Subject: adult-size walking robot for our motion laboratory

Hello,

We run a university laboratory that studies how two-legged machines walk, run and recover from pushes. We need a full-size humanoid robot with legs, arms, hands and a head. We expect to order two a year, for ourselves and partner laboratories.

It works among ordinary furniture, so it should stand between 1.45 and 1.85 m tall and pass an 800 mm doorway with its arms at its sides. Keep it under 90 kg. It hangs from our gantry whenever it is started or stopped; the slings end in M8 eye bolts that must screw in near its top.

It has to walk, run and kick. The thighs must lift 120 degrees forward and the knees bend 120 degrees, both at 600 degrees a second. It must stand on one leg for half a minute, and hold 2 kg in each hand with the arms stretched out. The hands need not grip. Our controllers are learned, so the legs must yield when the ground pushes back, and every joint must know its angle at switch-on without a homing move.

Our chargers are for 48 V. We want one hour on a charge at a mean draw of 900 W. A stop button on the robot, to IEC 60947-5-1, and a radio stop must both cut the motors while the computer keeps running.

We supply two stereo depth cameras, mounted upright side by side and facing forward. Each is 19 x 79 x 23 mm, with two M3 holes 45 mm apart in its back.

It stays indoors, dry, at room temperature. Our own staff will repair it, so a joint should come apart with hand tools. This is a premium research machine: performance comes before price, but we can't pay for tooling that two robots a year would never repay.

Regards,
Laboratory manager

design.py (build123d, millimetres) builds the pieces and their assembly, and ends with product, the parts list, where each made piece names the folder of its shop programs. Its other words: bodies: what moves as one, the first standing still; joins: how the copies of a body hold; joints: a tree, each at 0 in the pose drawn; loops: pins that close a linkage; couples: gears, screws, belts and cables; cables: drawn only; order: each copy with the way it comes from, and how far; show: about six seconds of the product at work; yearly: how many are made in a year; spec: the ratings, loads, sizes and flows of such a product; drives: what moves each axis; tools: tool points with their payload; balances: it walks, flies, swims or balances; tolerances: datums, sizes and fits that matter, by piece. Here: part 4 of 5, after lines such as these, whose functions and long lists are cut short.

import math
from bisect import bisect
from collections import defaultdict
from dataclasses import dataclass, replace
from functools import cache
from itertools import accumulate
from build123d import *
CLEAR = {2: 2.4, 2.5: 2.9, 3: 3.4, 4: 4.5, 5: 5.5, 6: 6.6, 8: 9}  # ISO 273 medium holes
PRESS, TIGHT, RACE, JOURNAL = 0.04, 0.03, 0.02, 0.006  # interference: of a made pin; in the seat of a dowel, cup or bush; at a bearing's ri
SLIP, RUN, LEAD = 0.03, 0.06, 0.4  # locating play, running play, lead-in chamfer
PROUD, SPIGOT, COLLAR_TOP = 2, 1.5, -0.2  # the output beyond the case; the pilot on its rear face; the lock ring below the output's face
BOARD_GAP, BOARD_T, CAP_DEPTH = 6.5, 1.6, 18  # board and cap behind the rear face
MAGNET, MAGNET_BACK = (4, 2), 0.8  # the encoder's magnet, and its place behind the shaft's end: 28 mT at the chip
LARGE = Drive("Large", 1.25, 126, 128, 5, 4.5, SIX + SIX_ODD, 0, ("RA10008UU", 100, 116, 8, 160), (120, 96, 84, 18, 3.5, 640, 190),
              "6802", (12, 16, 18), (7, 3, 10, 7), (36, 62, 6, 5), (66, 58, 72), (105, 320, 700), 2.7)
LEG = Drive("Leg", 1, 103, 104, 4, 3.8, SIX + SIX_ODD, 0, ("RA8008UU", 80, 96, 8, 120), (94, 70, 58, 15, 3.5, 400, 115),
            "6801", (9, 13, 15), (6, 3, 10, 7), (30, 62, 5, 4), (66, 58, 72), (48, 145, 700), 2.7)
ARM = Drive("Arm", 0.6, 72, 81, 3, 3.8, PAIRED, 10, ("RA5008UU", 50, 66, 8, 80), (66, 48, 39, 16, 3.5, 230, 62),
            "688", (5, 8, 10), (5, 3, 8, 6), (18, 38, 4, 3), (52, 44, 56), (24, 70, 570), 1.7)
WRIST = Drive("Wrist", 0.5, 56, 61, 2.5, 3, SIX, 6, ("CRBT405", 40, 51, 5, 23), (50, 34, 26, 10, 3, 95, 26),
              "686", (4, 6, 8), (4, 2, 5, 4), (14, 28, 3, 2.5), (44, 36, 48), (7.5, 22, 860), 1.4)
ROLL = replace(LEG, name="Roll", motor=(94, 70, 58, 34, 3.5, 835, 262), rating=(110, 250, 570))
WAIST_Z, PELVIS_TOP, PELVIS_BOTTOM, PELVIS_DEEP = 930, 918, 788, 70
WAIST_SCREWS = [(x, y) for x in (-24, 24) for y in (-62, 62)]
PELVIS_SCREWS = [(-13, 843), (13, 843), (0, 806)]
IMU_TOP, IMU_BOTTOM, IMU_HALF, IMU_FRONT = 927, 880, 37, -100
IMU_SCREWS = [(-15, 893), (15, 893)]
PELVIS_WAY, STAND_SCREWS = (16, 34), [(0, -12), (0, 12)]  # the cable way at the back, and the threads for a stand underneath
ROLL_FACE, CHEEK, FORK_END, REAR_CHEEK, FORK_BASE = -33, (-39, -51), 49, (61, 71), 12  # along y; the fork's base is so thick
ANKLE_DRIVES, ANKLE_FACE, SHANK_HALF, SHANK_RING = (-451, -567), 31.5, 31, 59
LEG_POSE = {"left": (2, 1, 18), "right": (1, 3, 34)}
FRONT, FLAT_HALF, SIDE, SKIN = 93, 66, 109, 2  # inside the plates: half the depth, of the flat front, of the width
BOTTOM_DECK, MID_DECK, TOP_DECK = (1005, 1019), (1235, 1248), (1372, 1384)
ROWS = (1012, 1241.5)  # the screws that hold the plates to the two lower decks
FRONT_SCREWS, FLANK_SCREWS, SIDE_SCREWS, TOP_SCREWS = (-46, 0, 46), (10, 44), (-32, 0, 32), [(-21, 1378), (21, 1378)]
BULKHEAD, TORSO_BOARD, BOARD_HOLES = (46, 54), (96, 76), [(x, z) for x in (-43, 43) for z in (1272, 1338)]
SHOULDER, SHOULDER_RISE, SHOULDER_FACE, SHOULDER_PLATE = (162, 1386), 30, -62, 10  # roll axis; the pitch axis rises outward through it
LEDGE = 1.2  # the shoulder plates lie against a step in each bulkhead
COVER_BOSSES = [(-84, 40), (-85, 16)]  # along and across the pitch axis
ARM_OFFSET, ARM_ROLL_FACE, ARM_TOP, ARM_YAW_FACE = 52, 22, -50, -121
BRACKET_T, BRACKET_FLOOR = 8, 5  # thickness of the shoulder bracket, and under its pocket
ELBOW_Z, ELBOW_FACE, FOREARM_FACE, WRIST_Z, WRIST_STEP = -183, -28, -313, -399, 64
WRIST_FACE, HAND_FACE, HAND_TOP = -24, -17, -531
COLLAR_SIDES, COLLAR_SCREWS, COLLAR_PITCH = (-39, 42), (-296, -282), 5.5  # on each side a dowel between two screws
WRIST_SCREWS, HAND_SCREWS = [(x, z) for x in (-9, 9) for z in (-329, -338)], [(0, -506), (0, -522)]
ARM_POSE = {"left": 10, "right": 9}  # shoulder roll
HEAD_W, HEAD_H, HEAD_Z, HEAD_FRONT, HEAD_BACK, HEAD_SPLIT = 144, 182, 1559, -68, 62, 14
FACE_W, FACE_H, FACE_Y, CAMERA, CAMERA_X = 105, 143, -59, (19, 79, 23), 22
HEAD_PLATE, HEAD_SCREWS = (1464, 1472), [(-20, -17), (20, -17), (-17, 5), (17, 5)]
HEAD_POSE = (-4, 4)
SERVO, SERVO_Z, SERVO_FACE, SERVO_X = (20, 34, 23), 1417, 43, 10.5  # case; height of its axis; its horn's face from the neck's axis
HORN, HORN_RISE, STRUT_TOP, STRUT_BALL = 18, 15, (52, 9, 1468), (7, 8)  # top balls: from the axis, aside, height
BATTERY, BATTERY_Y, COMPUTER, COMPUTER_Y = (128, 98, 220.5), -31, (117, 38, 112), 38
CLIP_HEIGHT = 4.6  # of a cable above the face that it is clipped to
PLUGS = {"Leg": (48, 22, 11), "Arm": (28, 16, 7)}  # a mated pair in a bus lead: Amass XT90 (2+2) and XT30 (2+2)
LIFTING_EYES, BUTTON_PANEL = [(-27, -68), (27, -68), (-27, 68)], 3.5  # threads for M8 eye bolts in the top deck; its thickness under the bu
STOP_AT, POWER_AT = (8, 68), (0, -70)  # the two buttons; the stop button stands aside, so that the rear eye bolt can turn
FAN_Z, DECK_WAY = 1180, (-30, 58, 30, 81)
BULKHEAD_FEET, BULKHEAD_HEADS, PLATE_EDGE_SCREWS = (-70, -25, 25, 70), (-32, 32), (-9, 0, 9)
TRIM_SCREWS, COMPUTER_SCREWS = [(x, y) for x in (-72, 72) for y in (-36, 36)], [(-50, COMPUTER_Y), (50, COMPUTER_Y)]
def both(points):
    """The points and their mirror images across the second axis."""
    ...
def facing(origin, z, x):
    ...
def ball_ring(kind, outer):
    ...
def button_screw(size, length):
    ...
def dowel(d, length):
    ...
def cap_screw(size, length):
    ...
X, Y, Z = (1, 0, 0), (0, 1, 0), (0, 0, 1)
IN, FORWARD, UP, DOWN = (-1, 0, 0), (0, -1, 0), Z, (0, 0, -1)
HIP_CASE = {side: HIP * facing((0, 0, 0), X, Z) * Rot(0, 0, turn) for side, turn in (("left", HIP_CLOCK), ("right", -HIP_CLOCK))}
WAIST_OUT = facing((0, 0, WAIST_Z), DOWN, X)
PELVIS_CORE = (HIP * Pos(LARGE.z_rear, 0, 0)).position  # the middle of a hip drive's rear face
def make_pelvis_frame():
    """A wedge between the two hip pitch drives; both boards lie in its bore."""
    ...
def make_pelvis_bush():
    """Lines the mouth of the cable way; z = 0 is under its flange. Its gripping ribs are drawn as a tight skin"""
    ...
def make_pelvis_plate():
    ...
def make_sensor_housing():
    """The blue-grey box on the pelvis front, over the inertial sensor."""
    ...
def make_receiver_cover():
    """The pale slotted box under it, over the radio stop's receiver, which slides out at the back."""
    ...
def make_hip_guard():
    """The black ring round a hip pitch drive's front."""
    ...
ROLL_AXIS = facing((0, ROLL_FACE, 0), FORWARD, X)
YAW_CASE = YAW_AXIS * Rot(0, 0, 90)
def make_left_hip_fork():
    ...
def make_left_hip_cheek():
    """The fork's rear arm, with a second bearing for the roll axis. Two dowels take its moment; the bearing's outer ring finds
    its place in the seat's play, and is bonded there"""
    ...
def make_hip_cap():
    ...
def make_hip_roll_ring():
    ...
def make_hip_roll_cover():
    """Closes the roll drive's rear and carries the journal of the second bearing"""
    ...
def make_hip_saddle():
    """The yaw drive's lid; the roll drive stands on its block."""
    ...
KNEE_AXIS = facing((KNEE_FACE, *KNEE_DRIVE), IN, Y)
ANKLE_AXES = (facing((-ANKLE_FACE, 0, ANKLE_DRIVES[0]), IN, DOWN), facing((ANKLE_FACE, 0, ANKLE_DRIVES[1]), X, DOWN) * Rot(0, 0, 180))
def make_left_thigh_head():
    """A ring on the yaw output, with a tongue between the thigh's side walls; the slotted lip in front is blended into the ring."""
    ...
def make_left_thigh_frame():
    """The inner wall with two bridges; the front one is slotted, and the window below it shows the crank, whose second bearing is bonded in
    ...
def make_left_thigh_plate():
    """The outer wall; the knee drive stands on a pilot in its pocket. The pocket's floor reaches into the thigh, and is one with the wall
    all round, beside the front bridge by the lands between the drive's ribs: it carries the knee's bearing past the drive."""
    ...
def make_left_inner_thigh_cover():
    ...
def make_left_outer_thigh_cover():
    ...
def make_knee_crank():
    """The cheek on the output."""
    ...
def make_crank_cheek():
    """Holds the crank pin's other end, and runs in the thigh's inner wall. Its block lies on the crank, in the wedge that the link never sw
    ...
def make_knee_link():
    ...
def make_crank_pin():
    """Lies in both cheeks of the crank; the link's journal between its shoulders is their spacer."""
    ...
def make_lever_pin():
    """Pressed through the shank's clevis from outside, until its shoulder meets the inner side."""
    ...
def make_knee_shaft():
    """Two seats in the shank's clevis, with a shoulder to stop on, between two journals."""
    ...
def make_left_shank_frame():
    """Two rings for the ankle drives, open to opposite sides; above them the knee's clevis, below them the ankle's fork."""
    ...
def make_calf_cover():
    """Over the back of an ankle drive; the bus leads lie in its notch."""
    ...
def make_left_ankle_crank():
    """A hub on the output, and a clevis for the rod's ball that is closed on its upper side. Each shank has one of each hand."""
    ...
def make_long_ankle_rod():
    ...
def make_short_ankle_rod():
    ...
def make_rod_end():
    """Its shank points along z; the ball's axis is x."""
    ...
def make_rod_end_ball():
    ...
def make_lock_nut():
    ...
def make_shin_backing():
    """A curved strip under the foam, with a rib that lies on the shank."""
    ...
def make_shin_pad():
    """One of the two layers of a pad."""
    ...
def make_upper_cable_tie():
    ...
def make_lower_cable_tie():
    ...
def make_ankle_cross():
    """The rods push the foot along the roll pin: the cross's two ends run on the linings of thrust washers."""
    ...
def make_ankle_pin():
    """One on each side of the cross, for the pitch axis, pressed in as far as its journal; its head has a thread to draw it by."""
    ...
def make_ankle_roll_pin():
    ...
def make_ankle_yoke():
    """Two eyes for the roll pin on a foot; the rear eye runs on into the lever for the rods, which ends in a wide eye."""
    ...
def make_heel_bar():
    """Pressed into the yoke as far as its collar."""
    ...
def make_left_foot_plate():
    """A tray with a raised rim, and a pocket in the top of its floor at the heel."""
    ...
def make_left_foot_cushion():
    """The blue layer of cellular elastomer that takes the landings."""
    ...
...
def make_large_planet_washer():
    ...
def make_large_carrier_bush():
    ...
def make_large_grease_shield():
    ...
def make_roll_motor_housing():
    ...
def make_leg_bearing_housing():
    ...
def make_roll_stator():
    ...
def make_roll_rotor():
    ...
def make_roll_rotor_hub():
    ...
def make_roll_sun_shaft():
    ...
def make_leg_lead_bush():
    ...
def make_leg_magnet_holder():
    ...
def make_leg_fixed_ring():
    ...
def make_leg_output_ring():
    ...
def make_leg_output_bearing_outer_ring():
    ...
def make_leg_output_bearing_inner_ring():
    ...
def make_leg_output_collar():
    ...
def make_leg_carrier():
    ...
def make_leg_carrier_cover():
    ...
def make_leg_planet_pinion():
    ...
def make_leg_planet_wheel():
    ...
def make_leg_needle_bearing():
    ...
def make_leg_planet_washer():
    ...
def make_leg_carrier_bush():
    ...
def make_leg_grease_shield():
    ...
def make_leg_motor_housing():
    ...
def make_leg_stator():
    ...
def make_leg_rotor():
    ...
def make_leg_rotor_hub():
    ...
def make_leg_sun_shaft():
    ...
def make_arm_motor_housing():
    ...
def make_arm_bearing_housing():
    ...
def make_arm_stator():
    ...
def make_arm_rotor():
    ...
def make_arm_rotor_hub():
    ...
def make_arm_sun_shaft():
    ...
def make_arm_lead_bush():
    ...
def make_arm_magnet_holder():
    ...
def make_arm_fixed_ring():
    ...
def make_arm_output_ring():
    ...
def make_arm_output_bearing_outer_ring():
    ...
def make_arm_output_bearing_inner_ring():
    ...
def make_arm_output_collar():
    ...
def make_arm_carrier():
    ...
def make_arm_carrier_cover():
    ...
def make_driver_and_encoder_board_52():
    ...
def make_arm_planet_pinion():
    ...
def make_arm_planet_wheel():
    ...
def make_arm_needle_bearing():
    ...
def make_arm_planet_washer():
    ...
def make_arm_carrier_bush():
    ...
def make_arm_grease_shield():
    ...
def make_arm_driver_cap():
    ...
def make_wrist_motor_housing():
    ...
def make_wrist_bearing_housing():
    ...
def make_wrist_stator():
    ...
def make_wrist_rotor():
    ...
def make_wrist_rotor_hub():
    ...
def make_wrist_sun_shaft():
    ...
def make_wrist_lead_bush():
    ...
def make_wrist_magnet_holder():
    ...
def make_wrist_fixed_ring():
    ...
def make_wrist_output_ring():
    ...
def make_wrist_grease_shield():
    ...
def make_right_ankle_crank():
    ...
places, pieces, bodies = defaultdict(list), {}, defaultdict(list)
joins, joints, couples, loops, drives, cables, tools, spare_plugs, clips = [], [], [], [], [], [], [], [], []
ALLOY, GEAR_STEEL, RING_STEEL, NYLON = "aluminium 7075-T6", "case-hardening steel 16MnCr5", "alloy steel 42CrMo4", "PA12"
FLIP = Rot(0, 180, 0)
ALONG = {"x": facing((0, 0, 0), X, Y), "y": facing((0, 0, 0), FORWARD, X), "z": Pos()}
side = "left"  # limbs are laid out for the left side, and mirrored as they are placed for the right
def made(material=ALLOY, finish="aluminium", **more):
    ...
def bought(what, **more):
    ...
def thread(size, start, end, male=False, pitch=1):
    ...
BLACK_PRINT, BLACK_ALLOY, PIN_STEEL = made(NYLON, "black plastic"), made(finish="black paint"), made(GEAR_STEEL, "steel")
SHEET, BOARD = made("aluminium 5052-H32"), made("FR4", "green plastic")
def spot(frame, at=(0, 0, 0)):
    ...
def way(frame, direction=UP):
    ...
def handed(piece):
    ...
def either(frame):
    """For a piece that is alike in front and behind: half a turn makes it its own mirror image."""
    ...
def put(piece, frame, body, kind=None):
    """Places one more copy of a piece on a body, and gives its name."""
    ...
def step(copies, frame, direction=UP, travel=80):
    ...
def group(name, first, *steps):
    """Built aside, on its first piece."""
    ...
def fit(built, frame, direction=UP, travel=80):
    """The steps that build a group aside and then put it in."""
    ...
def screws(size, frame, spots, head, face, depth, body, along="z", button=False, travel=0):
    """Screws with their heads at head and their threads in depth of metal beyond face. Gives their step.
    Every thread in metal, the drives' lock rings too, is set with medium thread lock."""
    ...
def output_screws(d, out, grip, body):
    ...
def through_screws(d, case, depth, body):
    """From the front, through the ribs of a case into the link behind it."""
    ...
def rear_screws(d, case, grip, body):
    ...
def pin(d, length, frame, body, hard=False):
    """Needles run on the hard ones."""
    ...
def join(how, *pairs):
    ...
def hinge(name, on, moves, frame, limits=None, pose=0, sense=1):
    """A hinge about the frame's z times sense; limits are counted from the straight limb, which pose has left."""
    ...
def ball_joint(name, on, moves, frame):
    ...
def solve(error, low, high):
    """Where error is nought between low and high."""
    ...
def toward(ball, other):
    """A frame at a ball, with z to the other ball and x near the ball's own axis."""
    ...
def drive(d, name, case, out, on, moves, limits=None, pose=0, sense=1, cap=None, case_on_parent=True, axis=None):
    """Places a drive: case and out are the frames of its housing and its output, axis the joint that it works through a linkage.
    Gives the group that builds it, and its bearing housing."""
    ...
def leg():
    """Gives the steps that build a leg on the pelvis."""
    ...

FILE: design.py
# ---------------------------------------------------------------- an arm
def wrist_and_hand(arm):
    """Gives the steps that build them on the forearm drive's output."""
    on_wrist, on_cross, on_hand = (f"{side} {n}" for n in ("wrist", "wrist cross", "hand"))
    first, second = arm * WRIST_AXIS, arm * HAND_AXIS
    sway, _ = drive(WRIST, f"{side} wrist roll", arm * WRIST_CASE, first, on_wrist, on_cross, (-60, 60), cap="black", case_on_parent=False)
    flex, _ = drive(WRIST, f"{side} wrist pitch", arm * HAND_CASE, second, on_cross, on_hand, (-60, 60), cap="green")
    hand = put(handed("hand"), arm, on_hand, BLACK_PRINT)
    tools.append({"on": hand, "at": spot(arm, (-10, 0, -620)), "payload_kg": 2})
    built = group(on_cross, put(handed("wrist cross"), arm, on_cross), *fit(sway, first), rear_screws(WRIST, first, 7, on_cross),
                  *fit(flex, second), rear_screws(WRIST, second, 7, on_cross),
                  step(put("Hand fork", either(arm), on_hand), second), output_screws(WRIST, second, 8.5, on_hand), step(hand, arm, X),
                  step(put("Hand clamp", either(arm), on_hand), arm, X), screws(4, arm, HAND_SCREWS, TANG[1] + 6, TANG[0], 7, on_hand, "x"),
                  step(put("Wrist plate", arm, on_wrist), first), output_screws(WRIST, first, 2.5, on_wrist))
    return [step(put("Wrist block", arm, on_wrist), arm, DOWN), output_screws(WRIST, arm * FOREARM_OUT, 8.5, on_wrist),
            *fit(built, arm, FORWARD), screws(3, arm, WRIST_SCREWS, WRIST_FACE - 2.5, WRIST_FACE, 5.5, on_wrist, "y")]


def arm():
    """Gives the steps that put the pitch drive on its plate, and those that build the arm on its output."""
    on_fork, on_arm, on_elbow, on_forearm = (f"{side} {n}" for n in ("shoulder fork", "upper arm", "elbow", "forearm"))
    fork, pitch_case = SHOULDER_AXIS, SHOULDER_AXIS * SHOULDER_CASE
    arm = fork * Rot(0, SHOULDER_RISE - ARM_POSE[side], 0) * Pos(ARM_OFFSET, 0, 0)
    roll_case, roll_out, yaw_case, yaw_out = arm * ARM_ROLL_CASE, fork * ARM_ROLL_AXIS, arm * ARM_YAW_AXIS, arm * ELBOW_ON_YAW
    elbow_case, forearm_case = arm * ELBOW_AXIS, arm * FOREARM_CASE
    pitch, _ = drive(ARM, f"{side} shoulder pitch", pitch_case, pitch_case, "torso", on_fork, (-60, 170), 0, -1, "black")
    roll, _ = drive(ARM, f"{side} shoulder roll", roll_case, roll_out, on_fork, on_arm, (0, 130), ARM_POSE[side], -1, "green", False)
    yaw, _ = drive(ARM, f"{side} arm yaw", yaw_case, yaw_out, on_arm, on_elbow, (-90, 90), 0, -1)
    elbow, _ = drive(ARM, f"{side} elbow", elbow_case, elbow_case, on_elbow, on_forearm, (0, 130), cap="violet" if side == "left" else "black")
    twist, _ = drive(WRIST, f"{side} forearm roll", forearm_case, arm * FOREARM_OUT, on_forearm, f"{side} wrist", (-90, 90), 0, -1, "green")
    mount = group(f"{side} shoulder", put("Shoulder plate", pitch_case, "torso"), *fit(pitch, pitch_case, DOWN),
                  screws(3, pitch_case, ARM.mount_spots, SHOULDER_PLATE - PROUD - 4, -PROUD, 8, "torso"))
    collar = put("Forearm collar", either(arm), on_forearm)
    locators = [(pin(3, 16, at * Pos(0, 0, -7), on_forearm), at) for at in (arm * facing((x, 0, z), (x, 0, 0), Y) for x, z in zip(COLLAR_SIDES, COLLAR_SCREWS))]
    join("press", *[(locator, collar) for locator, _ in locators])
    forearm = group(on_forearm, collar, *fit(twist, forearm_case), rear_screws(WRIST, forearm_case, 7, on_forearm), *wrist_and_hand(arm))
    upper = group(on_arm, put(handed("arm saddle"), arm, on_arm), *fit(yaw, yaw_case), rear_screws(ARM, yaw_case, 13, on_arm),
                  step(put("Elbow bracket", either(arm), on_elbow), yaw_out), output_screws(ARM, yaw_out, 5.5, on_elbow),
                  *fit(elbow, elbow_case), rear_screws(ARM, elbow_case, 7, on_elbow),
                  step(put("Elbow yoke", either(arm), on_forearm), elbow_case, UP, 140), output_screws(ARM, elbow_case, 5.5, on_forearm), *fit(forearm, arm, DOWN),
                  *[step(locator, at, UP, 20) for locator, at in locators], *[screws(4, arm, both([(COLLAR_PITCH, z)]), x + thick, x, 7, on_forearm, "x") for x, z, thick in zip(COLLAR_SIDES, COLLAR_SCREWS, (-10, 9))])
    bracket = group(on_arm + " bracket", put(handed("shoulder bracket"), arm, on_arm), *fit(roll, roll_case), rear_screws(ARM, roll_case, BRACKET_T, on_arm))
    steps = [step(put("Shoulder cover", either(fork), "torso", BLACK_PRINT), fork, X),
             *[screws(3, fork, COVER_BOSSES, hand * (BULKHEAD[1] + 5), hand * BULKHEAD[1], 7, "torso", "y") for hand in (1, -1)],
             step(put(handed("shoulder fork"), fork, on_fork), pitch_case), output_screws(ARM, pitch_case, 11.5, on_fork),
             *fit(bracket, fork, FORWARD), output_screws(ARM, roll_out, 5.5, on_fork),
             *fit(upper, arm, DOWN), screws(4, arm, BRACKET_SPOTS, BRACKET_Y - 3, BRACKET_Y, 9, on_arm, "y")]
    edge = [on_shoulder(SHOULDER_FACE - PROUD + SHOULDER_PLATE / 2, t) for t in PLATE_EDGE_SCREWS]
    wire_arm(fork, arm)
    return [*fit(mount, fork, X), *[screws(4, Pos(), edge, hand * (BULKHEAD[0] + 4), hand * (BULKHEAD[0] + LEDGE), 7.2, "torso", "y") for hand in (1, -1)]], steps


# ---------------------------------------------------------------- pelvis, torso, neck and head
HERE = Pos()


def pelvis():
    back = -PELVIS_DEEP - 3
    frame, plate = put("Pelvis frame", HERE, "pelvis"), put("Pelvis plate", HERE, "pelvis")
    sensor = put("Inertial sensor", Pos(0, back, 0) * ALONG["y"], "pelvis", bought("inertial measurement unit, 9 axes, USB 5 V 0.5 W", finish="black plastic", grams=17))
    housing = put("Sensor housing", HERE, "pelvis", made(NYLON, "#4d6578 plastic"))
    cover = put("Receiver cover", HERE, "pelvis", made(NYLON, "#c9c4bd plastic"))
    receiver = put("Stop receiver", HERE, "pelvis", bought("radio stop receiver with relay contact, 12 V 1 W", finish="black plastic", grams=25))
    mouth = facing((0, PELVIS_DEEP, PELVIS_CORE.Z), Y, X)
    bush = put("Pelvis bush", mouth, "pelvis", bought("nylon edge bush for a slot {} x {}".format(*PELVIS_WAY), finish="black plastic", material="PA66", grams=1))
    join("press", (bush, frame))
    join("glue", (sensor, plate), (receiver, cover), (cover, housing))  # sensor and receiver are held by double-sided tape
    return [{"put": [frame]}, step(bush, mouth), step(plate, HERE, FORWARD), screws(3, HERE, PELVIS_SCREWS, back, -PELVIS_DEEP, 5, "pelvis", "y", True), step(sensor, HERE, FORWARD),
            step(housing, HERE, FORWARD), screws(3, HERE, IMU_SCREWS, back - 7, -PELVIS_DEEP, 6, "pelvis", "y"), *fit(group("receiver", cover, step(receiver, HERE)), HERE, FORWARD)]


def waist():
    """The bottom deck with the waist drive under it; it goes on the pelvis as a whole."""
    motor, _ = drive(LEG, "waist", WAIST_OUT, WAIST_OUT, "pelvis", "torso", (-60, 60), 0, -1, case_on_parent=False)
    low, high = BOTTOM_DECK
    computer = put("Computer", Pos(0, COMPUTER_Y, high), "torso", bought("mini PC with EtherCAT port, 12 V 65 W", finish="black plastic", grams=650,
                                                                     threads=[thread(4, (x, 0, 0), (x, 0, 8)) for x, _ in COMPUTER_SCREWS]))
    built = group("waist", put("Bottom deck", HERE, "torso"), step(computer, HERE), screws(4, HERE, COMPUTER_SCREWS, high - 7, high, 7, "torso"),
                  *fit(motor, WAIST_OUT), through_screws(LEG, WAIST_OUT, 11, "torso"),
                  step(put("Waist trim", HERE, "torso", BLACK_PRINT), HERE, DOWN), screws(3, HERE, TRIM_SCREWS, low - 4, low, 6, "torso"),
                  step(put("Waist flange", HERE, "pelvis"), WAIST_OUT), output_screws(LEG, WAIST_OUT, 6.5, "pelvis"))
    bolts = [screws(6, HERE, [(x, y)], PELVIS_TOP + 4, PELVIS_TOP, 10, "pelvis")["put"] for x, y in WAIST_SCREWS]
    return [*fit(built, HERE), *[{"put": bolt, "path": [[0, 0, 20], [0, y, 0]]} for bolt, (_, y) in zip(bolts, WAIST_SCREWS)]]


def shoulder_frame(mounts):
    """Middle deck, bulkheads, shoulder drives, boards and top deck."""
    steps, y = [], sum(BULKHEAD) / 2
    for turn_z, board in ((HERE, "Bridge board"), (HALF_TURN, "Power board")):
        face = turn_z * Pos(0, -BULKHEAD[1] - 5, BOARD_Z) * ALONG["y"]
        steps += [step(put("Bulkhead", turn_z, "torso"), HERE), screws(4, turn_z, [(x, -y) for x in BULKHEAD_FEET], MID_DECK[1] - 5, MID_DECK[1], 7, "torso"),
                  step(put(board, face, "torso", BOARD), face), screws(3, face, [(x, z - BOARD_Z) for x, z in BOARD_HOLES], BOARD_T, 0, 7, "torso")]
    low, high = TOP_DECK
    button = put("Stop button", Pos(*STOP_AT, high - 1), "torso", bought("one-piece emergency stop button 22 mm for panels 1 to 4, normally closed 12 V 3 A", finish="#c0281e plastic", grams=45,
                                                                      threads=[thread(22, (0, 0, 0), (0, 0, -25), True)]))
    power = put("Power button", Pos(*POWER_AT, high - 1), "torso", bought("latching push button 22 mm, 48 V 1 A", finish="black plastic", grams=25,
                                                                       threads=[thread(22, (0, 0, 0), (0, 0, -28), True)]))
    nut = bought("panel nut M22x1", finish="black plastic", grams=3, threads=[thread(22, (0, 0, 0), (0, 0, -6))])
    nuts = [put("Stop button nut", Pos(*at, high - 1 - BUTTON_PANEL), "torso", nut) for at in (STOP_AT, POWER_AT)]
    top = group("top deck", put("Top deck", HERE, "torso", BLACK_ALLOY), step([button, power], HERE), step(nuts, HERE, DOWN))
    return group("shoulder frame", put("Middle deck", HERE, "torso"), *steps, *mounts, *fit(top, HERE),
                 screws(4, HERE, [(x, hand * y) for x in BULKHEAD_HEADS for hand in (1, -1)], low + 6, low, 7, "torso"))


def torso(mounts):
    battery = put("Battery", Pos(0, BATTERY_Y, BOTTOM_DECK[1] - 3), "torso",
                  bought("lithium-ion pack 13S 48 V 20 Ah 120 A with protection, thermistor, main fuse, a 10 A fuse for its second outlet and a 30 A fuse for its charging port", finish="#20304a plastic", grams=5800))
    pad = put("Battery pad", Pos(0, BATTERY_Y, BOTTOM_DECK[1] - 3 + BATTERY[2]), "torso", made("foam", "#2a2725 foam"))
    join("glue", (pad, battery))
    steps, upper = [], []
    for turn_z, piece, what, grams in ((HERE, "Contactor", "DC contactor 48 V 150 A, coil 12 V 2 W", 190), (HALF_TURN, "Converter", "DC-DC converter 48 V to 12 V 200 W with remote on and off", 260)):
        at = turn_z * Pos(SIDE, 0, 0) * ALONG["x"]
        fan = put("Fan", at * Pos(0, 0, -15), "torso", bought("fan 60x60x15 12 V 2 W", finish="black plastic", grams=35, threads=[thread(4, (*s, 0), (*s, 15)) for s in FAN_SCREWS]))
        gear = put(piece, at * FLIP, "torso", bought(what, finish="black plastic", grams=grams, threads=[thread(4, (*s, 0), (*s, 8)) for s in GEAR_SCREWS]))
        built = group(piece + " side", put("Side plate", at, "torso", SHEET), step([fan, gear], at, DOWN), screws(4, at, FAN_SCREWS + GEAR_SCREWS, 3, 0, 7, "torso", button=True))
        low, high = [screws(4, at, [(y, z) for y in SIDE_SCREWS], 3, 0, 7, "torso", button=True) for z in ROWS]
        steps += [*fit(built, at), low]
        upper.append(high)
    return [*steps, *fit(shoulder_frame(mounts), HERE), *upper, *fit(group("battery", battery, step(pad, HERE)), HERE, FORWARD, 130)]


def chest():
    steps = []
    for turn_z, flanks in ((HERE, (0, 1)), (HALF_TURN, (2, 3))):
        at = turn_z * facing((0, -FRONT - SKIN, 0), Y, IN)
        plate = put("Chest plate", at, "torso", SHEET)
        if turn_z is HERE:
            buffer = put("Battery buffer", at * Pos(0, sum(ROWS) / 2, SKIN), "torso", made("foam", "#2a2725 foam"))
            join("glue", (buffer, plate))
            steps += fit(group("front", plate, step(buffer, at)), at, DOWN)
        else:
            steps.append(step(plate, at, DOWN))
        steps += [screws(4, at, CHEST_HOLES[CLEAR[4]], 0, SKIN, 6, "torso", button=True),
                  *[screws(4, FLANKS[k], flank_spots(k, ROWS), SKIN, 0, 6, "torso", button=True) for k in flanks]]
    return steps


def head(at):
    """Gives the group of the head on its plate."""
    shell, brass = put("Head shell", at, "head", made(NYLON, "#e6ddd2 paint")), bought("INSERT M3x4", finish="brass")
    inserts = []
    for spots, mouth in ((HEAD_SCREWS, lambda x, y: Pos(x, y, HEAD_PLATE[1]) * FLIP), (CAMERA_POSTS, lambda x, z: facing((x, CAMERA_BACK, z), Y, X)),
                         (HEAD_POSTS, lambda x, z: facing((x, HEAD_SPLIT, z), Y, X))):
        inserts.append(step([put("Heat set insert", at * mouth(*s), "head", brass) for s in spots], at * mouth(0, 0), UP, 6))
        join("press", *[(copy, shell) for copy in inserts[-1]["put"]])  # they are melted in
    panel = put("Face panel", at * Pos(0, FACE_Y + 3, 0) * ALONG["y"], "head", made("acrylic", "black plastic"))
    bezels = [put("Camera bezel", at * Pos(x, FACE_Y, 0) * ALONG["y"], "head", made("acrylic", "black plastic")) for x in (-CAMERA_X, CAMERA_X)]
    neck_plate, dome = put("Head plate", at, "head"), put("Chin dome", at * Pos(0, -9, HEAD_PLATE[0] - 10), "head", BLACK_PRINT)
    join("glue", (panel, shell), *[(bezel, panel) for bezel in bezels], (dome, neck_plate))
    camera, cameras = "stereo depth camera, USB 5 V 3.5 W", []
    for x in (-CAMERA_X, CAMERA_X):
        holes = [thread(3, (0, CAMERA_BACK, z), (0, CAMERA_BACK - 5, z)) for _, z in CAMERA_SCREWS[:2]]
        cameras.append(step([put("Depth camera", at * Pos(x, 0, 0), "head", bought(camera, finish="aluminium", grams=66, threads=holes)),
                             put("Camera window", at * Pos(x, 0, 0), "head", bought(camera, finish="black plastic", grams=4))], at, FORWARD))
    eyes = group("cameras", put("Camera plate", at * Pos(0, CAMERA_BACK + 2, 0) * ALONG["y"], "head", SHEET), *cameras,
                 screws(3, at, CAMERA_SCREWS, CAMERA_BACK + 2, CAMERA_BACK, 4, "head", "y"))
    return group("head", shell, *inserts, step(panel, at, Y), step(bezels, at, FORWARD), *fit(eyes, at, Y), screws(3, at, CAMERA_POSTS, CAMERA_BACK + 2, CAMERA_BACK, 4, "head", "y"),
                 step(neck_plate, at, DOWN), screws(3, at, HEAD_SCREWS, *HEAD_PLATE, 4, "head"), step(dome, at, DOWN),
                 step(put("Head cover", at, "head", made(NYLON, "#e6ddd2 paint")), at, Y), screws(3, at, HEAD_POSTS, HEAD_SPLIT + 4, HEAD_SPLIT, 4, "head", "y"))


def neck():
    """Six servos carry the head on six struts."""
    at = Pos(HEAD_POSE[0], 0, 0) * Rot(0, 0, -HEAD_POSE[1])
    servo, link, half = "smart servo 20x34x23, 12 V 1 N m, serial bus", "ball link rod M3", STRUT_BALL[1] / 2
    seats, horns, struts = [], [], []
    for k, (case, hand) in enumerate(SERVO_AXES):
        horn, strut, top = f"neck horn {k + 1}", f"neck strut {k + 1}", at * TOP_BALLS[k]
        rise = solve(lambda a: (horn_ball(k, a).position - top.position).length - STRUT, -30, 60)
        out, ball = horn_frame(k, rise), horn_ball(k, rise)
        pair = [put("Neck servo", case, "torso", bought(servo, finish="black plastic", grams=20)),
                put("Neck servo output", out, horn, bought(servo, finish="black plastic", grams=3, threads=[thread(2, (*s, 0), (*s, -2.9)) for s in SERVO_HOLES]))]
        hinge(horn, "torso", horn, case, (-20, 50), rise, hand)
        drives.append({"joint": horn, "by": pair, "rated": 0.2, "peak": 1, "speed": 390, "brake": False})
        ball_joint(strut, horn, strut, toward(ball, top))
        if k:
            loops.append({"type": "ball", "between": [strut, "head"], "at": spot(top), "axis": way(top)})
        else:
            ball_joint("head", strut, "head", Pos(top.position))
        rod = [put(f"{'Left' if hand > 0 else 'Right'} neck strut", toward(ball, top), strut, bought(link, finish="steel", grams=5)),
               *[put("Neck strut ball", frame, body, bought(link, finish="steel", grams=1)) for frame, body in ((ball, horn), (top, "head"))]]
        seats.append(step(pair, HERE, DOWN, 40))
        horns += [step(put("Neck horn", out, horn, BLACK_ALLOY), out, UP, 10), screws(2, out, SERVO_HOLES, HORN_T, 0, 2.5, horn)]
        struts += [step(rod, Pos(), Plane(ball).z_dir + Plane(top).z_dir, 20), screws(3, ball, [(0, 0)], half, -half, 4, horn), screws(3, top, [(0, 0)], half, -half, 6, "head")]
    wire_head(at)
    pads = [put("Servo pad", Pos(0, 0, NECK_LOW) * Rot(0, 0, a), "torso", made("rubber NBR", "black rubber")) for a in (0, 120, 240)]
    join("glue", *[(pad, "Top deck-1") for pad in pads])
    return [step(pads, HERE), *fit(group("neck", put("Neck base", HERE, "torso", BLACK_PRINT), *seats), HERE), screws(4, HERE, NECK_SCREWS, NECK_LOW + 6, NECK_LOW, 10, "torso"),
            *horns, *fit(head(at), HERE), *struts]


# ---------------------------------------------------------------- cables
def on(body, frame, *points):
    return [(body, Vector(spot(frame, point))) for point in points]


def cable(d, *runs, finish="black rubber"):
    """A cable through runs of points; at each it heads from the one before to the one after."""
    stops = [stop for run in runs for stop in run]
    legs = [(b - a).normalized() for (_, a), (_, b) in zip(stops, stops[1:])]
    heading = [(a + b).normalized() for a, b in zip(legs[:1] + legs, legs + legs[-1:])]
    cables.append({"d": d, "finish": finish, "through": [[body, [round(v, 1) for v in at], [round(v, 3) for v in h]] for (body, at), h in zip(stops, heading)]})


def leads(d, body, case, upright=False):
    """The starts of a drive's two bus leads, from the board outward."""
    z, r = d.z_rear - BOARD_GAP - BOARD_T, d.board[0] / 2
    if upright:
        return [on(body, case, (x, y, z), (x, y, z - 12)) for x, y in d.bus_spots]
    if d.lug_long:
        return [on(body, case, (x, y, z - 2.7), (x, -r, z - 3), (1.6 * x, -r - 9, z - 4.6)) for x, y in d.bus_spots]
    return [on(body, case, (x, y, z - 3.2), (x, -r, z - 3.6)) for x, y in d.bus_spots]


def link(d, first, kind, body, frame, second, host=None, finish="black rubber"):
    """Two leads and the plug that joins them: first runs to the plug along the frame's x, and second from it. host: the piece that it is stuck to."""
    long, _, thick = PLUGS[kind]
    what = {"Leg": "keyed plug and socket XT90 (2+2), 90 A", "Arm": "keyed plug and socket XT30 (2+2), 30 A"}[kind]
    copy = put(f"{kind} plug", frame, body, bought(what, finish="black plastic", material="PA66", grams={"Leg": 18, "Arm": 4}[kind]))
    if host:
        join("glue", (copy, f"{host}-{len(places[host])}"))
    clips.append(step(copy, frame, UP, 15))
    cable(d, *first, on(body, frame, (-long / 2 - 3, 0, thick / 2), (-long / 2, 0, thick / 2)))
    cable(d, on(body, frame, (long / 2, 0, thick / 2), (long / 2 + 3, 0, thick / 2)), *second, finish=finish)


def clip(body, piece, frame):
    """Grips a cable between a plug and a joint, on the last copy of a piece. The ties along the rest of the harness are left out"""
    copy = put("Cable clip", frame, body, bought("self-adhesive nylon cable clip, 6 mm", finish="black plastic", material="PA66", grams=0.5))
    join("glue", (copy, f"{piece}-{len(places[piece])}"))
    clips.append({"put": [copy], "path": [way(frame), way(frame, (12, 0, 0))]})
    return on(body, frame, (-5, 0, CLIP_HEIGHT), (0, 0, CLIP_HEIGHT), (5, 0, CLIP_HEIGHT))


def wire_motor(d, body, case):
    """From the winding under the rotor to the board: three phases, and the thermistor's pair beside the middle one."""
    side_by_side = (d.wire + 1) / 2
    for wire, finish, (x, y), aside in [*[(d.wire, "red rubber", at, 0) for at in d.lead_spots], (1, "white plastic", d.lead_spots[1], side_by_side)]:
        outward, play = Vector(x, y).normalized(), (d.lead_hole - 1 - wire) / 2 - 0.1 if not aside else 0
        at = lambda out, z: Vector(x + aside, y, z) + outward * out
        cable(wire, on(body, case, at(d.motor[1] / 2 + 1 - math.hypot(x, y) + 2, d.z_floor + 1.8), at(4 - play, d.z_floor + 1.8), at(0.9 - play, d.z_floor - 0.2),
                       at(-play, d.z_rear - SPIGOT), at(0, d.z_rear - BOARD_GAP)), finish=finish)


def wire_leg(fork, hip, thigh, shank):
    on_fork, on_hip, on_thigh, on_shank = (f"{side} {n}" for n in ("hip fork", "hip", "thigh", "shank"))
    z = PELVIS_CORE.Z
    pitch, roll, yaw = leads(LARGE, "pelvis", HIP_CASE[side]), leads(ROLL, on_hip, hip * ROLL_AXIS), leads(LEG, on_hip, hip * YAW_CASE)
    knee, (upper, lower) = leads(LARGE, on_thigh, thigh * KNEE_AXIS), [leads(LEG, on_shank, shank * at) for at in ANKLE_AXES]
    cable(6, on("torso", HERE, (25, 66, 1264), (25, 66, 1244), (20, 64, 1205), (13, 66, 1160), (11, 70, 1030), (11, 69, 972), (16, 84, 945)),
          on("pelvis", HERE, (20, 112, 922), (16, 118, 890), (7, 100, z + 6), (3.4, 76, z + 1), (3.6, 52, z + 1)), pitch[0][::-1])
    # The loop behind the hip is 300 long; with the knee right up, the way round the drive is 270
    link(6, [pitch[1], on("pelvis", HERE, (3.6, 52, z - 7), (3.4, 76, z - 7), (9, 120, z - 11), (18, 170, z - 16), (44, 196, z - 18)),
             on(on_fork, fork, (-76, 176, -4), (-82, 130, 4), (-80, 96, 9), (-72, 81, 10))],
         "Leg", on_fork, fork * facing((-32, REAR_CHEEK[1], 10), Y, X),
         [on(on_fork, fork, (12, 80, 6)), on(on_hip, hip, (22, 94, -16), (10, 98, -46), (-4, 80, -62), (-7, 59, -54)), roll[1][::-1]], handed("hip cheek"))
    link(6, [roll[0], on(on_hip, hip, (9, 57, -50), (18, 66, -60))], "Leg", on_hip, hip * facing((50, 56, -69), UP, (4, -3, 0)) * Pos(4, 0, 0),
         [on(on_hip, hip, (82, 20, -60), (76, -1, -58), (58, -7, -61), (46, -6.5, -65)), yaw[0][::-1]], finish="red rubber")
    link(6, [yaw[1], on(on_hip, hip, (46, 7, -65), (60, 14, -68), (64, 34, -82), (44, 62, -96), (12, 84, -112)), on(on_thigh, thigh, (-10, 96, -138), (-4, 94, -162))],
         "Leg", on_thigh, thigh * facing((36, 82, -172), Y, X), [on(on_thigh, thigh, (76, 80, -173), (81, 60, -175), (83, 38, -176), (86, 14, -178), (88, -2, -187)), knee[1][::-1]])
    # The folded thigh lies on the back of the shank's upper ring. Both leads of that drive curl out of the calf cover's notch ahead of it,
    # and the bus crosses the shank's back between the two rings
    link(6, [knee[0], on(on_thigh, thigh, (88, 12, -189), (86, 28, -185), (83, 50, -186), (78, 74, -195), (67, 90, -217))],
         "Leg", on_thigh, thigh * facing((67, 82, -264), (0, 4, -1), (0, -1, -4)),
         [on(on_thigh, thigh, (67, 72, -325), (67, 62, -365)), on(on_shank, shank, (62, 43, -412), (53, 40, -431), (42, 32, -441)), upper[1][:1]])
    middle, curl = sum(ANKLE_DRIVES) / 2, [(36, 31, 50), (43, 45, 43), (50, 53, 25), (46, 60, 10), (35, 64, 2)]
    link(6, [upper[0][:1], on(on_shank, shank, *[(x, y, middle + z) for x, y, z in curl])], "Leg", on_shank, shank * facing((0, SHANK_RING, middle), Y, IN),
         [on(on_shank, shank, *[(-x, y, middle - z) for x, y, z in curl[::-1]]), lower[0][:1]], handed("shank frame"))


def wire_arm(fork, arm):
    on_fork, on_arm, on_elbow, on_forearm, on_cross = (f"{side} {n}" for n in ("shoulder fork", "upper arm", "elbow", "forearm", "wrist cross"))
    pitch, roll, yaw = leads(ARM, "torso", fork * SHOULDER_CASE), leads(ARM, on_arm, arm * ARM_ROLL_CASE), leads(ARM, on_arm, arm * ARM_YAW_AXIS, True)
    elbow, twist = leads(ARM, on_elbow, arm * ELBOW_AXIS), leads(WRIST, on_forearm, arm * FOREARM_CASE)
    sway, flex = leads(WRIST, on_cross, arm * WRIST_CASE), leads(WRIST, on_cross, arm * HAND_CASE)
    cable(5, on("torso", HERE, (27, 71, 1334), (28, 78, 1333), (39, 86, 1327), (56, 80, 1318), (69, 62, 1314), (68, 49, 1315)), pitch[1][::-1])
    # The loop behind the shoulder is 240 long from the hood to the plug, so that it lies slack round the fork with the arm right up
    link(5, [pitch[0], on("torso", fork, (-122, 41, 18), (-110, 36, 34), (-92, 24, 46), (-78, 22, 62), (-72, 40, 80), (-64, 80, 78), (-61, 114, 72), (-58, 128, 48)),
             on(on_fork, fork, (-56, 108, 27), (-52, 76, 32), (-47, 54, 40))],
         "Arm", on_fork, fork * facing((-16, 44, 42), Y, X),
         [on(on_fork, fork, (14, 44, 42), (26, 26, 42)), on(on_arm, arm, (-33, -4, 47), (-24, -27, 43), (-16, -40, 35)), roll[1][::-1]])
    link(5, [roll[0], on(on_arm, arm, (-8, -44, 8), (-10, -44, -14), (-12, -44, -32), (2, -44, -46), (22, -45, -45), (33, -36, -42))],
         "Arm", on_arm, arm * facing((33, -8, -45), UP, Y), [on(on_arm, arm, (28, 20, -34), (15, 22, -29), (5, 19.5, -37)), yaw[0][::-1]])
    # The plug leans away from the yaw drive, and the loop from it to the clip is 180 long: it bends on 4.5 diameters or more over the joint's range
    link(5, [yaw[1], on(on_arm, arm, (-3, 22, -36), (-3, 32, -30), (-3, 42, -33))], "Arm", on_arm, arm * facing((-3, 52, -56), Y, DOWN) * Rot(0, -30, 0),
         [on(on_arm, arm, (-4, 78, -86), (-1, 96, -105), (10, 104, -126)), on(on_elbow, arm, (27, 93, -141), (37, 70, -142), (38, 45, -134)),
          clip(on_elbow, "Elbow bracket", arm * facing((ELBOW_FACE - ARM.z_rear + 8, 20, -130), X, FORWARD)), on(on_elbow, arm, (37, 8, -135)), elbow[0][::-1]])
    link(4, [elbow[1], on(on_elbow, arm, (44, -6, -139), (54, 0, -140), (56, 14, -152))], "Arm", on_elbow, arm * facing((46, 26, -180), X, DOWN),
         [on(on_elbow, arm, (52, 32, -216)), on(on_forearm, arm, (54, 60, -240), (44, 74, -262), (29, 54, -265)), twist[0][::-1]], finish="red rubber")
    link(4, [twist[1], on(on_forearm, arm, (13, 42, -266), (8, 48, -276))], "Arm", on_forearm, arm * facing((4, 42, -300), Y, DOWN),
         [on(on_forearm, arm, (-4, 54, -336), (-12, 72, -354)), on(on_cross, arm, (12, 78, -366), (36, 56, -366), (39, 34, -372)), sway[0][::-1]])
    link(4, [sway[1], on(on_cross, arm, (42, 31, -384), (47, 40, -391))], "Arm", on_cross, arm * facing((44, 42, -416), Y, DOWN),
         [on(on_cross, arm, (40, 41, -442)), flex[1][::-1]])
    spare = fork * Pos(-78, -22, -74)
    spare_plugs.append(put("Armpit plug", spare * FLIP, "torso", bought("charging and service socket XT60", finish="white plastic", grams=7)))
    cable(4, on("torso", HERE, (9, 71, 1326), (10, 77, 1325), (20, 84, 1318), (52, 80, 1304), (71, 66, 1305), (75, 52, 1308), (76, 40, 1302), (84, 18, 1284), (100, -14, 1290)),
          on("torso", fork, (-80, -22, -56), (-78, -22, -66), (-78, -22, -74)), finish="red rubber")

def wire_head(at):
    for x in (-1, 1):
        cable(3.5, on("head", at, (x * CAMERA_X, CAMERA_BACK, HEAD_Z), (x * 20, -22, HEAD_Z - 6), (x * 8, -10, 1515), (x * 2.4, -9, 1484), (x * 2.4, -9, 1454), (x * 2.4, -7.5, 1441)),
              on("torso", HERE, (x * 3, -2, 1422), (x * 3, 0, 1372), (x * 5, -8, 1300), (x * 22, 4, 1262), (x * 60, 22, 1258), (x * 79, 27, 1240)),
              on("torso", HERE, (x * 72, 34, 1205), (x * 22, 44, 1166), (x * 10, 42, 1131)))
    back = lambda a, x, *points: on("torso", Rot(0, 0, a), (x, 3 - SERVO_FACE + SERVO[2], SERVO_Z - 12), *[(u, v, SERVO_Z - 12) for u, v in points])
    for a in (0, 120, 240):  # each servo has two sockets, and the bus runs from one to the next
        cable(2, back(a, -6.5, (-4.6, -12.4), (0, -10.5), (4.6, -12.4)), back(a, 6.5))
        if a < 240:
            cable(2, back(a, 14, (14.6, -12.5), (16.4, -9.2)), back(a + 120, -14, (-14.6, -12.5))[::-1])
    cable(2, back(0, -14, (-12.6, -10)), on("torso", HERE, (-7, -5, 1399), (-2, -5, 1388), (0, -5, 1370), (0, -18, 1353), (0, -50, 1347.5), (-2, -68, 1347), (-3, -73, 1341), (-3, -68, 1336)))


def wire_torso():
    run = lambda *points: on("torso", HERE, *points)
    top = BOTTOM_DECK[1] + COMPUTER[2]
    cable(9, run((64, -50, 1130), (76, -46, 1126), (86, -22, 1112), (88, -6, 1094)), finish="red rubber")
    cable(9, run((88, 12, 1091), (86, 32, 1120), (66, 60, 1165), (34, 79, 1200), (11, 76, 1232), (7, 75, 1258), (7, 72, 1279)), finish="red rubber")
    cable(9, run((-46, 18, 1170), (-46, 38, 1173), (-42, 66, 1186), (-26, 79, 1206), (-10, 76, 1234), (-7, 75, 1258), (-7, 72, 1279)))
    cable(5, run((-64, -40, 1140), (-76, -36, 1136), (-90, -24, 1124), (-94, -20, 1110)), finish="red rubber")
    cable(4, run((-94, 20, 1110), (-88, 26, 1130), (-66, 36, 1148), (-48, 38, 1143), (-44, 38, top)))
    cable(4, run((-90, -8, 1110), (-82, -12, 1140), (-80, -22, 1235), (-74, -34, 1258), (-50, -30, 1262), (-24, -34, 1300), (-16, -38, 1334), (-15, -52, 1347), (-16, -76, 1350), (-18, -86, 1342), (-20, -78, 1334), (-20, -71, 1335)))
    cable(5, run((30, 38, top), (34, 36, 1160), (72, 24, 1200), (80, 10, 1236), (76, -14, 1258), (48, -26, 1264), (26, -32, 1298), (18, -35, 1330), (17, -50, 1346), (17, -74, 1349), (21, -86, 1340), (24, -77, 1331), (24, -67, 1333)), finish="#2b5fb0 rubber")
    cable(4, run((9, -67, 1329), (8, -76, 1329), (5, -85, 1338), (4, -76, 1348), (4, -56, 1348), (7, 0, 1345), (5, 56, 1348), (5, 74, 1349), (8, 84, 1342), (11, 76, 1335), (11, 67, 1336)))
    cable(2.5, run((-11, POWER_AT[1], 1360), (-20, POWER_AT[1] + 2, 1355), (-22, -54, 1348), (-20, -40, 1342), (-28, -34, 1300), (-54, -26, 1264), (-78, -28, 1256), (-84, -16, 1235), (-86, -4, 1140), (-92, 2, 1110)))
    cable(3, run((STOP_AT[0] - 11, STOP_AT[1], 1358), (-17, 72, 1354), (-21, 75, 1345), (-19, 73, 1338), (-17, 67, 1336)))
    cable(3, run((42, 67, 1290), (42, 73, 1283), (39, 75, 1262), (34, 74, 1240), (54, 64, 1180), (78, 34, 1110), (80, 17, 1085)))
    for x in (-1, 1):
        cable(2.5, run((x * 96, 30, FAN_Z + 20), (x * 90, 40, FAN_Z + 22), (x * 56, 62, 1216), (x * 37, 71, 1238), (x * 42, 77, 1272), (x * 43, 75, 1294), (x * 42, 67, 1300)))
    cable(5, run((-12, 18, 1205), (-11, 38, 1207), (-4, 58, 1218), (0, 65, 1238), (0, 69, 1256), (1, 82, 1274), (3, 89, 1292), (1, 84, 1303), (0, 76, 1305)), finish="red rubber")
    cable(3, run((10, -67, 1336), (10, -74, 1335), (11, -81, 1341), (10, -73, 1348), (9, -54, 1347), (1, -30, 1338), (-10, 10, 1338), (-2, 56, 1347), (0, 73, 1348), (-3, 81, 1342), (-6, 74, 1335), (-6, 67, 1336)))
    waist = leads(LEG, "torso", WAIST_OUT)[0]
    cable(5, run((-4.6, 71, 1291), (-5, 78, 1290), (-10, 86, 1280), (-16, 80, 1258), (-16.5, 68, 1240), (-6, 63, 1205), (0, 66, 1160), (3, 74, 1060), (16, 76, 1024), (25, 68, 1001), (25, 52, 995), (12, 42, 995.5)), waist[::-1])
    z = PELVIS_CORE.Z + 3
    down = on("pelvis", HERE, (0, -60, IMU_BOTTOM - 5), (0, -24, IMU_BOTTOM - 5), (0, 20, z + 8), (0, 52, z + 7), (0, 76, z + 7), (0, 96, z + 24), (0, 98, 912))
    up = run((0, 80, 950), (0, 68, 972), (-3, 66, 1020))
    cable(3, on("pelvis", HERE, (0, -77, IMU_BOTTOM + 20), (0, -76, IMU_BOTTOM + 8), (0, -72, IMU_BOTTOM - 2)), down, up, run((-20, 64, 1110), (-24, 56, 1140), (-26, 44, 1142), (-26, 40, top)))
    cable(2.5, on("pelvis", HERE, (0, -79, IMU_BOTTOM - 7), (0, -73, IMU_BOTTOM - 5)), down, up, run((-16, 86, 1180), (-29, 78, 1240), (-36, 80, 1280), (-41, 76, 1308), (-42, 67, 1314)))


# ---------------------------------------------------------------- the whole robot
base, legs, mounts, arms = pelvis(), [], [], []
for side in ("left", "right"):
    legs += leg()
    mount, limb = arm()
    mounts += mount
    arms += limb
side = "left"
order = [*base, *legs, *waist(), *torso(mounts), *arms, *chest(), *neck(), *clips, step(spare_plugs, HERE, FORWARD, 120)]
wire_torso()


TOES_AHEAD = {f"{s} hip yaw": -pose[2] for s, pose in LEG_POSE.items()}


def stride(ahead, behind, twist):
    return {**TOES_AHEAD, f"{ahead} hip pitch": 80, f"{ahead} knee": 105, f"{ahead} ankle pitch": 25, f"{behind} hip pitch": -15, f"{behind} knee": 20, f"{behind} ankle pitch": -25,
            f"{ahead} shoulder pitch": -40, f"{behind} shoulder pitch": 55, f"{ahead} elbow": 70, f"{behind} elbow": 95,
            f"{ahead} shoulder roll": 12, f"{behind} shoulder roll": 12, "waist": twist}


def spigot_fits(d):
    """The fixed ring centres both housings, and with them the gears."""
    (_, _, outside, width, _), stator = d.roller, d.motor[0]
    front, rear = (d.z_ring + d.z_bearing - width) / 2, d.z_motor - 0.7
    fit_at = lambda size, z, grade: {"at": [round(size / 2, 3), 0, z], "size": grade}
    return {f"{d.name} fixed ring": {"features": [fit_at(outside - RACE - SLIP, front, "h6"), fit_at(stator - SLIP, rear, "h6")]},
            f"{d.name} bearing housing": {"features": [fit_at(outside - RACE, front, "H7")]}, f"{d.name} motor housing": {"features": [fit_at(stator, rear, "H7")]}}


def look(turn):
    return {f"neck horn {k + 1}": turn * hand for k, (_, hand) in enumerate(SERVO_AXES)}


ARM_AXES = {"shoulder pitch": 20, "shoulder roll": 70, "arm yaw": 45, "elbow": 60, "forearm roll": 70, "wrist roll": 30, "wrist pitch": 35}
KICK = {"right hip pitch": 55, "right hip roll": 20, "right hip yaw": -35, "right knee": 15, "right ankle pitch": 30, "right ankle roll": 12,
        "left hip pitch": 10, "left hip roll": 8, "left hip yaw": -5, "left knee": 25, "left ankle pitch": -12, "left ankle roll": -8, "waist": -20,
        **{f"{s} {axis}": angle for s in ("left", "right") for axis, angle in ARM_AXES.items()}, **look(15)}


def copies(piece, shape):
    return [frame * shape for frame in places[piece]]


if __name__ == "__main__":
    assembly = Compound(children=[
        *copies("Pelvis frame", make_pelvis_frame()),  # Pelvis frame
        *copies("Pelvis plate", make_pelvis_plate()),  # Pelvis plate
        *copies("Inertial sensor", make_inertial_sensor()),  # Inertial sensor
        *copies("Sensor housing", make_sensor_housing()),  # Sensor housing
        *copies("Receiver cover", make_receiver_cover()),  # Receiver cover
        *copies("Stop receiver", make_stop_receiver()),  # Stop receiver
        *copies("Pelvis bush", make_pelvis_bush()),  # Pelvis bush
        *copies("Button screw M3x8", button_screw(3, 8)),  # Button screw M3x8
        *copies("Screw M3x16", cap_screw(3, 16)),  # Screw M3x16
        *copies("Large motor housing", make_large_motor_housing()),  # Large motor housing
        *copies("Large bearing housing", make_large_bearing_housing()),  # Large bearing housing
        *copies("Large stator", make_large_stator()),  # Large stator
        *copies("Large rotor", make_large_rotor()),  # Large rotor
        *copies("Large rotor hub", make_large_rotor_hub()),  # Large rotor hub
        *copies("Large sun shaft", make_large_sun_shaft()),  # Large sun shaft
        *copies("Dowel 3x24", dowel(3, 24)),  # Dowel 3x24
        *copies("Large lead bush", make_large_lead_bush()),  # Large lead bush
        *copies("Large magnet holder", make_large_magnet_holder()),  # Large magnet holder
        *copies("Encoder magnet", dowel(*MAGNET)),  # Encoder magnet
        *copies("Bearing 6802 outer ring", ball_ring("6802", True)),  # Bearing 6802 outer ring
        *copies("Bearing 6802 inner ring", ball_ring("6802", False)),  # Bearing 6802 inner ring
        *copies("Large fixed ring", make_large_fixed_ring()),  # Large fixed ring
        *copies("Large grease shield", make_large_grease_shield()),  # Large grease shield
        *copies("Large output ring", make_large_output_ring()),  # Large output ring
        *copies("Large output bearing outer ring", make_large_output_bearing_outer_ring()),  # Large output bearing outer ring
        *copies("Large output bearing inner ring", make_large_output_bearing_inner_ring()),  # Large output bearing inner ring
        *copies("Large output collar", make_large_output_collar()),  # Large output collar
        *copies("Dowel 5x10", dowel(5, 10)),  # Dowel 5x10
        *copies("Large carrier", make_large_carrier()),  # Large carrier
        *copies("Large carrier cover", make_large_carrier_cover()),  # Large carrier cover
        *copies("Large carrier bush", make_large_carrier_bush()),  # Large carrier bush
        *copies("Driver and encoder board 66", make_driver_and_encoder_board_66()),  # Driver and encoder board 66
        *copies("Large planet pinion", make_large_planet_pinion()),  # Large planet pinion
        *copies("Large planet wheel", make_large_planet_wheel()),  # Large planet wheel
        *copies("Large needle bearing", make_large_needle_bearing()),  # Large needle bearing
        *copies("Large planet washer", make_large_planet_washer()),  # Large planet washer
        *copies("Dowel 12x24", dowel(12, 24)),  # Dowel 12x24
        *copies("Screw M5x40", cap_screw(5, 40)),  # Screw M5x40
        *copies("Screw M2.5x6", cap_screw(2.5, 6)),  # Screw M2.5x6
        *copies("Hip guard", make_hip_guard()),  # Hip guard
        *copies("Left hip fork", make_left_hip_fork()),  # Left hip fork
        *copies("Screw M5x65", cap_screw(5, 65)),  # Screw M5x65
        *copies("Screw M6x12", cap_screw(6, 12)),  # Screw M6x12
        *copies("Roll motor housing", make_roll_motor_housing()),  # Roll motor housing
        *copies("Leg bearing housing", make_leg_bearing_housing()),  # Leg bearing housing
        *copies("Roll stator", make_roll_stator()),  # Roll stator
        *copies("Roll rotor", make_roll_rotor()),  # Roll rotor
        *copies("Roll rotor hub", make_roll_rotor_hub()),  # Roll rotor hub
        *copies("Roll sun shaft", make_roll_sun_shaft()),  # Roll sun shaft
        *copies("Dowel 2.5x20", dowel(2.5, 20)),  # Dowel 2.5x20
        *copies("Leg lead bush", make_leg_lead_bush()),  # Leg lead bush
        *copies("Leg magnet holder", make_leg_magnet_holder()),  # Leg magnet holder
        *copies("Bearing 6801 outer ring", ball_ring("6801", True)),  # Bearing 6801 outer ring
        *copies("Bearing 6801 inner ring", ball_ring("6801", False)),  # Bearing 6801 inner ring
        *copies("Leg fixed ring", make_leg_fixed_ring()),  # Leg fixed ring
        *copies("Leg grease shield", make_leg_grease_shield()),  # Leg grease shield
        *copies("Leg output ring", make_leg_output_ring()),  # Leg output ring
        *copies("Leg output bearing outer ring", make_leg_output_bearing_outer_ring()),  # Leg output bearing outer ring
        *copies("Leg output bearing inner ring", make_leg_output_bearing_inner_ring()),  # Leg output bearing inner ring
        *copies("Leg output collar", make_leg_output_collar()),  # Leg output collar
        *copies("Dowel 4x8", dowel(4, 8)),  # Dowel 4x8
        *copies("Leg carrier", make_leg_carrier()),  # Leg carrier
        *copies("Leg carrier cover", make_leg_carrier_cover()),  # Leg carrier cover
        *copies("Leg carrier bush", make_leg_carrier_bush()),  # Leg carrier bush
        *copies("Leg planet pinion", make_leg_planet_pinion()),  # Leg planet pinion
        *copies("Leg planet wheel", make_leg_planet_wheel()),  # Leg planet wheel
        *copies("Leg needle bearing", make_leg_needle_bearing()),  # Leg needle bearing
        *copies("Leg planet washer", make_leg_planet_washer()),  # Leg planet washer
        *copies("Dowel 9x24", dowel(9, 24)),  # Dowel 9x24
        *copies("Screw M4x55", cap_screw(4, 55)),  # Screw M4x55
        *copies("Leg motor housing", make_leg_motor_housing()),  # Leg motor housing
        *copies("Leg stator", make_leg_stator()),  # Leg stator
        *copies("Leg rotor", make_leg_rotor()),  # Leg rotor
        *copies("Leg rotor hub", make_leg_rotor_hub()),  # Leg rotor hub
        *copies("Leg sun shaft", make_leg_sun_shaft()),  # Leg sun shaft
        *copies("Screw M4x35", cap_screw(4, 35)),  # Screw M4x35
        *copies("Hip roll cover", make_hip_roll_cover()),  # Hip roll cover
        *copies("Left hip cheek", make_left_hip_cheek()),  # Left hip cheek
        *copies("Bearing 6904 outer ring", ball_ring("6904", True)),  # Bearing 6904 outer ring
        *copies("Bearing 6904 inner ring", ball_ring("6904", False)),  # Bearing 6904 inner ring
        *copies("Dowel 6x20", dowel(6, 20)),  # Dowel 6x20
        *copies("Hip saddle", make_hip_saddle()),  # Hip saddle
        *copies("Screw M4x60", cap_screw(4, 60)),  # Screw M4x60
        *copies("Left thigh head", make_left_thigh_head()),  # Left thigh head
        *copies("Screw M5x14", cap_screw(5, 14)),  # Screw M5x14
        *copies("Screw M5x16", cap_screw(5, 16)),  # Screw M5x16
        *copies("Hip roll ring", make_hip_roll_ring()),  # Hip roll ring
        *copies("Button screw M5x16", button_screw(5, 16)),  # Button screw M5x16
        *copies("Screw M4x80", cap_screw(4, 80)),  # Screw M4x80
        *copies("Hip cap", make_hip_cap()),  # Hip cap
        *copies("Screw M5x25", cap_screw(5, 25)),  # Screw M5x25
        *copies("Left thigh plate", make_left_thigh_plate()),  # Left thigh plate
        *copies("Left thigh frame", make_left_thigh_frame()),  # Left thigh frame
        *copies("Knee crank", make_knee_crank()),  # Knee crank
        *copies("Knee needle bearing", make_knee_needle_bearing()),  # Knee needle bearing
        *copies("Knee thrust washer", make_knee_thrust_washer()),  # Knee thrust washer
        *copies("Knee link", make_knee_link()),  # Knee link
        *copies("Knee shaft", make_knee_shaft()),  # Knee shaft
        *copies("Link bush", make_link_bush()),  # Link bush
        *copies("Lever pin", make_lever_pin()),  # Lever pin
        *copies("Crank pin", make_crank_pin()),  # Crank pin
        *copies("Crank cheek", make_crank_cheek()),  # Crank cheek
        *copies("Bearing 6908 outer ring", ball_ring("6908", True)),  # Bearing 6908 outer ring
        *copies("Bearing 6908 inner ring", ball_ring("6908", False)),  # Bearing 6908 inner ring
        *copies("Dowel 6x16", dowel(6, 16)),  # Dowel 6x16
        *copies("Left shank frame", make_left_shank_frame()),  # Left shank frame
        *copies("Ankle cross", make_ankle_cross()),  # Ankle cross
        *copies("Ankle yoke", make_ankle_yoke()),  # Ankle yoke
        *copies("Ankle needle bearing", make_ankle_needle_bearing()),  # Ankle needle bearing
        *copies("Ankle thrust washer", make_ankle_thrust_washer()),  # Ankle thrust washer
        *copies("Ankle pin", make_ankle_pin()),  # Ankle pin
        *copies("Ankle roll pin", make_ankle_roll_pin()),  # Ankle roll pin
        *copies("Heel bar", make_heel_bar()),  # Heel bar
        *copies("Left foot plate", make_left_foot_plate()),  # Left foot plate
        *copies("Left foot cushion", make_left_foot_cushion()),  # Left foot cushion
        *copies("Cushion tab", make_cushion_tab()),  # Cushion tab
        *copies("Sole", make_sole()),  # Sole
        *copies("Screw M2x6", cap_screw(2, 6)),  # Screw M2x6
        *copies("Calf cover", make_calf_cover()),  # Calf cover
        *copies("Screw M3x8", cap_screw(3, 8)),  # Screw M3x8
        *copies("Left ankle crank", make_left_ankle_crank()),  # Left ankle crank
        *copies("Screw M5x8", cap_screw(5, 8)),  # Screw M5x8
        *copies("Rod end", make_rod_end()),  # Rod end
        *copies("Rod end ball", make_rod_end_ball()),  # Rod end ball
        *copies("Lock nut", make_lock_nut()),  # Lock nut
        *copies("Long ankle rod", make_long_ankle_rod()),  # Long ankle rod
        *copies("Screw M8x35", cap_screw(8, 35)),  # Screw M8x35
        *copies("Right ankle crank", make_right_ankle_crank()),  # Right ankle crank
        *copies("Short ankle rod", make_short_ankle_rod()),  # Short ankle rod
        *copies("Left shin backing", make_shin_backing()),  # Left shin backing
        *copies("Shin pad", make_shin_pad()),  # Shin pad
        *copies("Upper cable tie", make_upper_cable_tie()),  # Upper cable tie
        *copies("Lower cable tie", make_lower_cable_tie()),  # Lower cable tie
        *copies("Screw M4x8", cap_screw(4, 8)),  # Screw M4x8
        *copies("Screw M6x16", cap_screw(6, 16)),  # Screw M6x16
        *copies("Screw M6x30", cap_screw(6, 30)),  # Screw M6x30
        *copies("Screw M5x45", cap_screw(5, 45)),  # Screw M5x45
        *copies("Left inner thigh cover", make_left_inner_thigh_cover()),  # Left inner thigh cover
        *copies("Left outer thigh cover", make_left_outer_thigh_cover()),  # Left outer thigh cover
        *copies("Leg plug", make_leg_plug()),  # Leg plug
        *copies("Arm motor housing", make_arm_motor_housing()),  # Arm motor housing
        *copies("Arm bearing housing", make_arm_bearing_housing()),  # Arm bearing housing
        *copies("Arm stator", make_arm_stator()),  # Arm stator
        *copies("Arm rotor", make_arm_rotor()),  # Arm rotor
        *copies("Arm rotor hub", make_arm_rotor_hub()),  # Arm rotor hub
        *copies("Arm sun shaft", make_arm_sun_shaft()),  # Arm sun shaft
        *copies("Dowel 2x14", dowel(2, 14)),  # Dowel 2x14
        *copies("Arm lead bush", make_arm_lead_bush()),  # Arm lead bush
        *copies("Arm magnet holder", make_arm_magnet_holder()),  # Arm magnet holder
        *copies("Bearing 688 outer ring", ball_ring("688", True)),  # Bearing 688 outer ring
        *copies("Bearing 688 inner ring", ball_ring("688", False)),  # Bearing 688 inner ring
        *copies("Arm fixed ring", make_arm_fixed_ring()),  # Arm fixed ring
        *copies("Arm grease shield", make_arm_grease_shield()),  # Arm grease shield
        *copies("Arm output ring", make_arm_output_ring()),  # Arm output ring
        *copies("Arm output bearing outer ring", make_arm_output_bearing_outer_ring()),  # Arm output bearing outer ring
        *copies("Arm output bearing inner ring", make_arm_output_bearing_inner_ring()),  # Arm output bearing inner ring
        *copies("Arm output collar", make_arm_output_collar()),  # Arm output collar
        *copies("Dowel 3x8", dowel(3, 8)),  # Dowel 3x8
        *copies("Arm carrier", make_arm_carrier()),  # Arm carrier
        *copies("Arm carrier cover", make_arm_carrier_cover()),  # Arm carrier cover
        *copies("Arm carrier bush", make_arm_carrier_bush()),  # Arm carrier bush
        *copies("Driver and encoder board 52", make_driver_and_encoder_board_52()),  # Driver and encoder board 52
        *copies("Arm planet pinion", make_arm_planet_pinion()),  # Arm planet pinion
        *copies("Arm planet wheel", make_arm_planet_wheel()),  # Arm planet wheel
        *copies("Arm needle bearing", make_arm_needle_bearing()),  # Arm needle bearing
        *copies("Arm planet washer", make_arm_planet_washer()),  # Arm planet washer
        *copies("Dowel 5x22", dowel(5, 22)),  # Dowel 5x22
        *copies("Screw M3x20", cap_screw(3, 20)),  # Screw M3x20
        *copies("Arm black cap", make_arm_driver_cap()),  # Arm black cap
        *copies("Screw M2.5x10", cap_screw(2.5, 10)),  # Screw M2.5x10
        *copies("Arm green cap", make_arm_driver_cap()),  # Arm green cap
        *copies("Arm violet cap", make_arm_driver_cap()),  # Arm violet cap
        *copies("Wrist motor housing", make_wrist_motor_housing()),  # Wrist motor housing
        *copies("Wrist bearing housing", make_wrist_bearing_housing()),  # Wrist bearing housing
        *copies("Wrist stator", make_wrist_stator()),  # Wrist stator
        *copies("Wrist rotor", make_wrist_rotor()),  # Wrist rotor
        *copies("Wrist rotor hub", make_wrist_rotor_hub()),  # Wrist rotor hub
        *copies("Wrist sun shaft", make_wrist_sun_shaft()),  # Wrist sun shaft
        *copies("Dowel 2x12", dowel(2, 12)),  # Dowel 2x12
        *copies("Wrist lead bush", make_wrist_lead_bush()),  # Wrist lead bush
        *copies("Wrist magnet holder", make_wrist_magnet_holder()),  # Wrist magnet holder
        *copies("Bearing 686 outer ring", ball_ring("686", True)),  # Bearing 686 outer ring
        *copies("Bearing 686 inner ring", ball_ring("686", False)),  # Bearing 686 inner ring
        *copies("Wrist fixed ring", make_wrist_fixed_ring()),  # Wrist fixed ring
        *copies("Wrist grease shield", make_wrist_grease_shield()),  # Wrist grease shield
        *copies("Wrist output ring", make_wrist_output_ring()),  # Wrist output ring
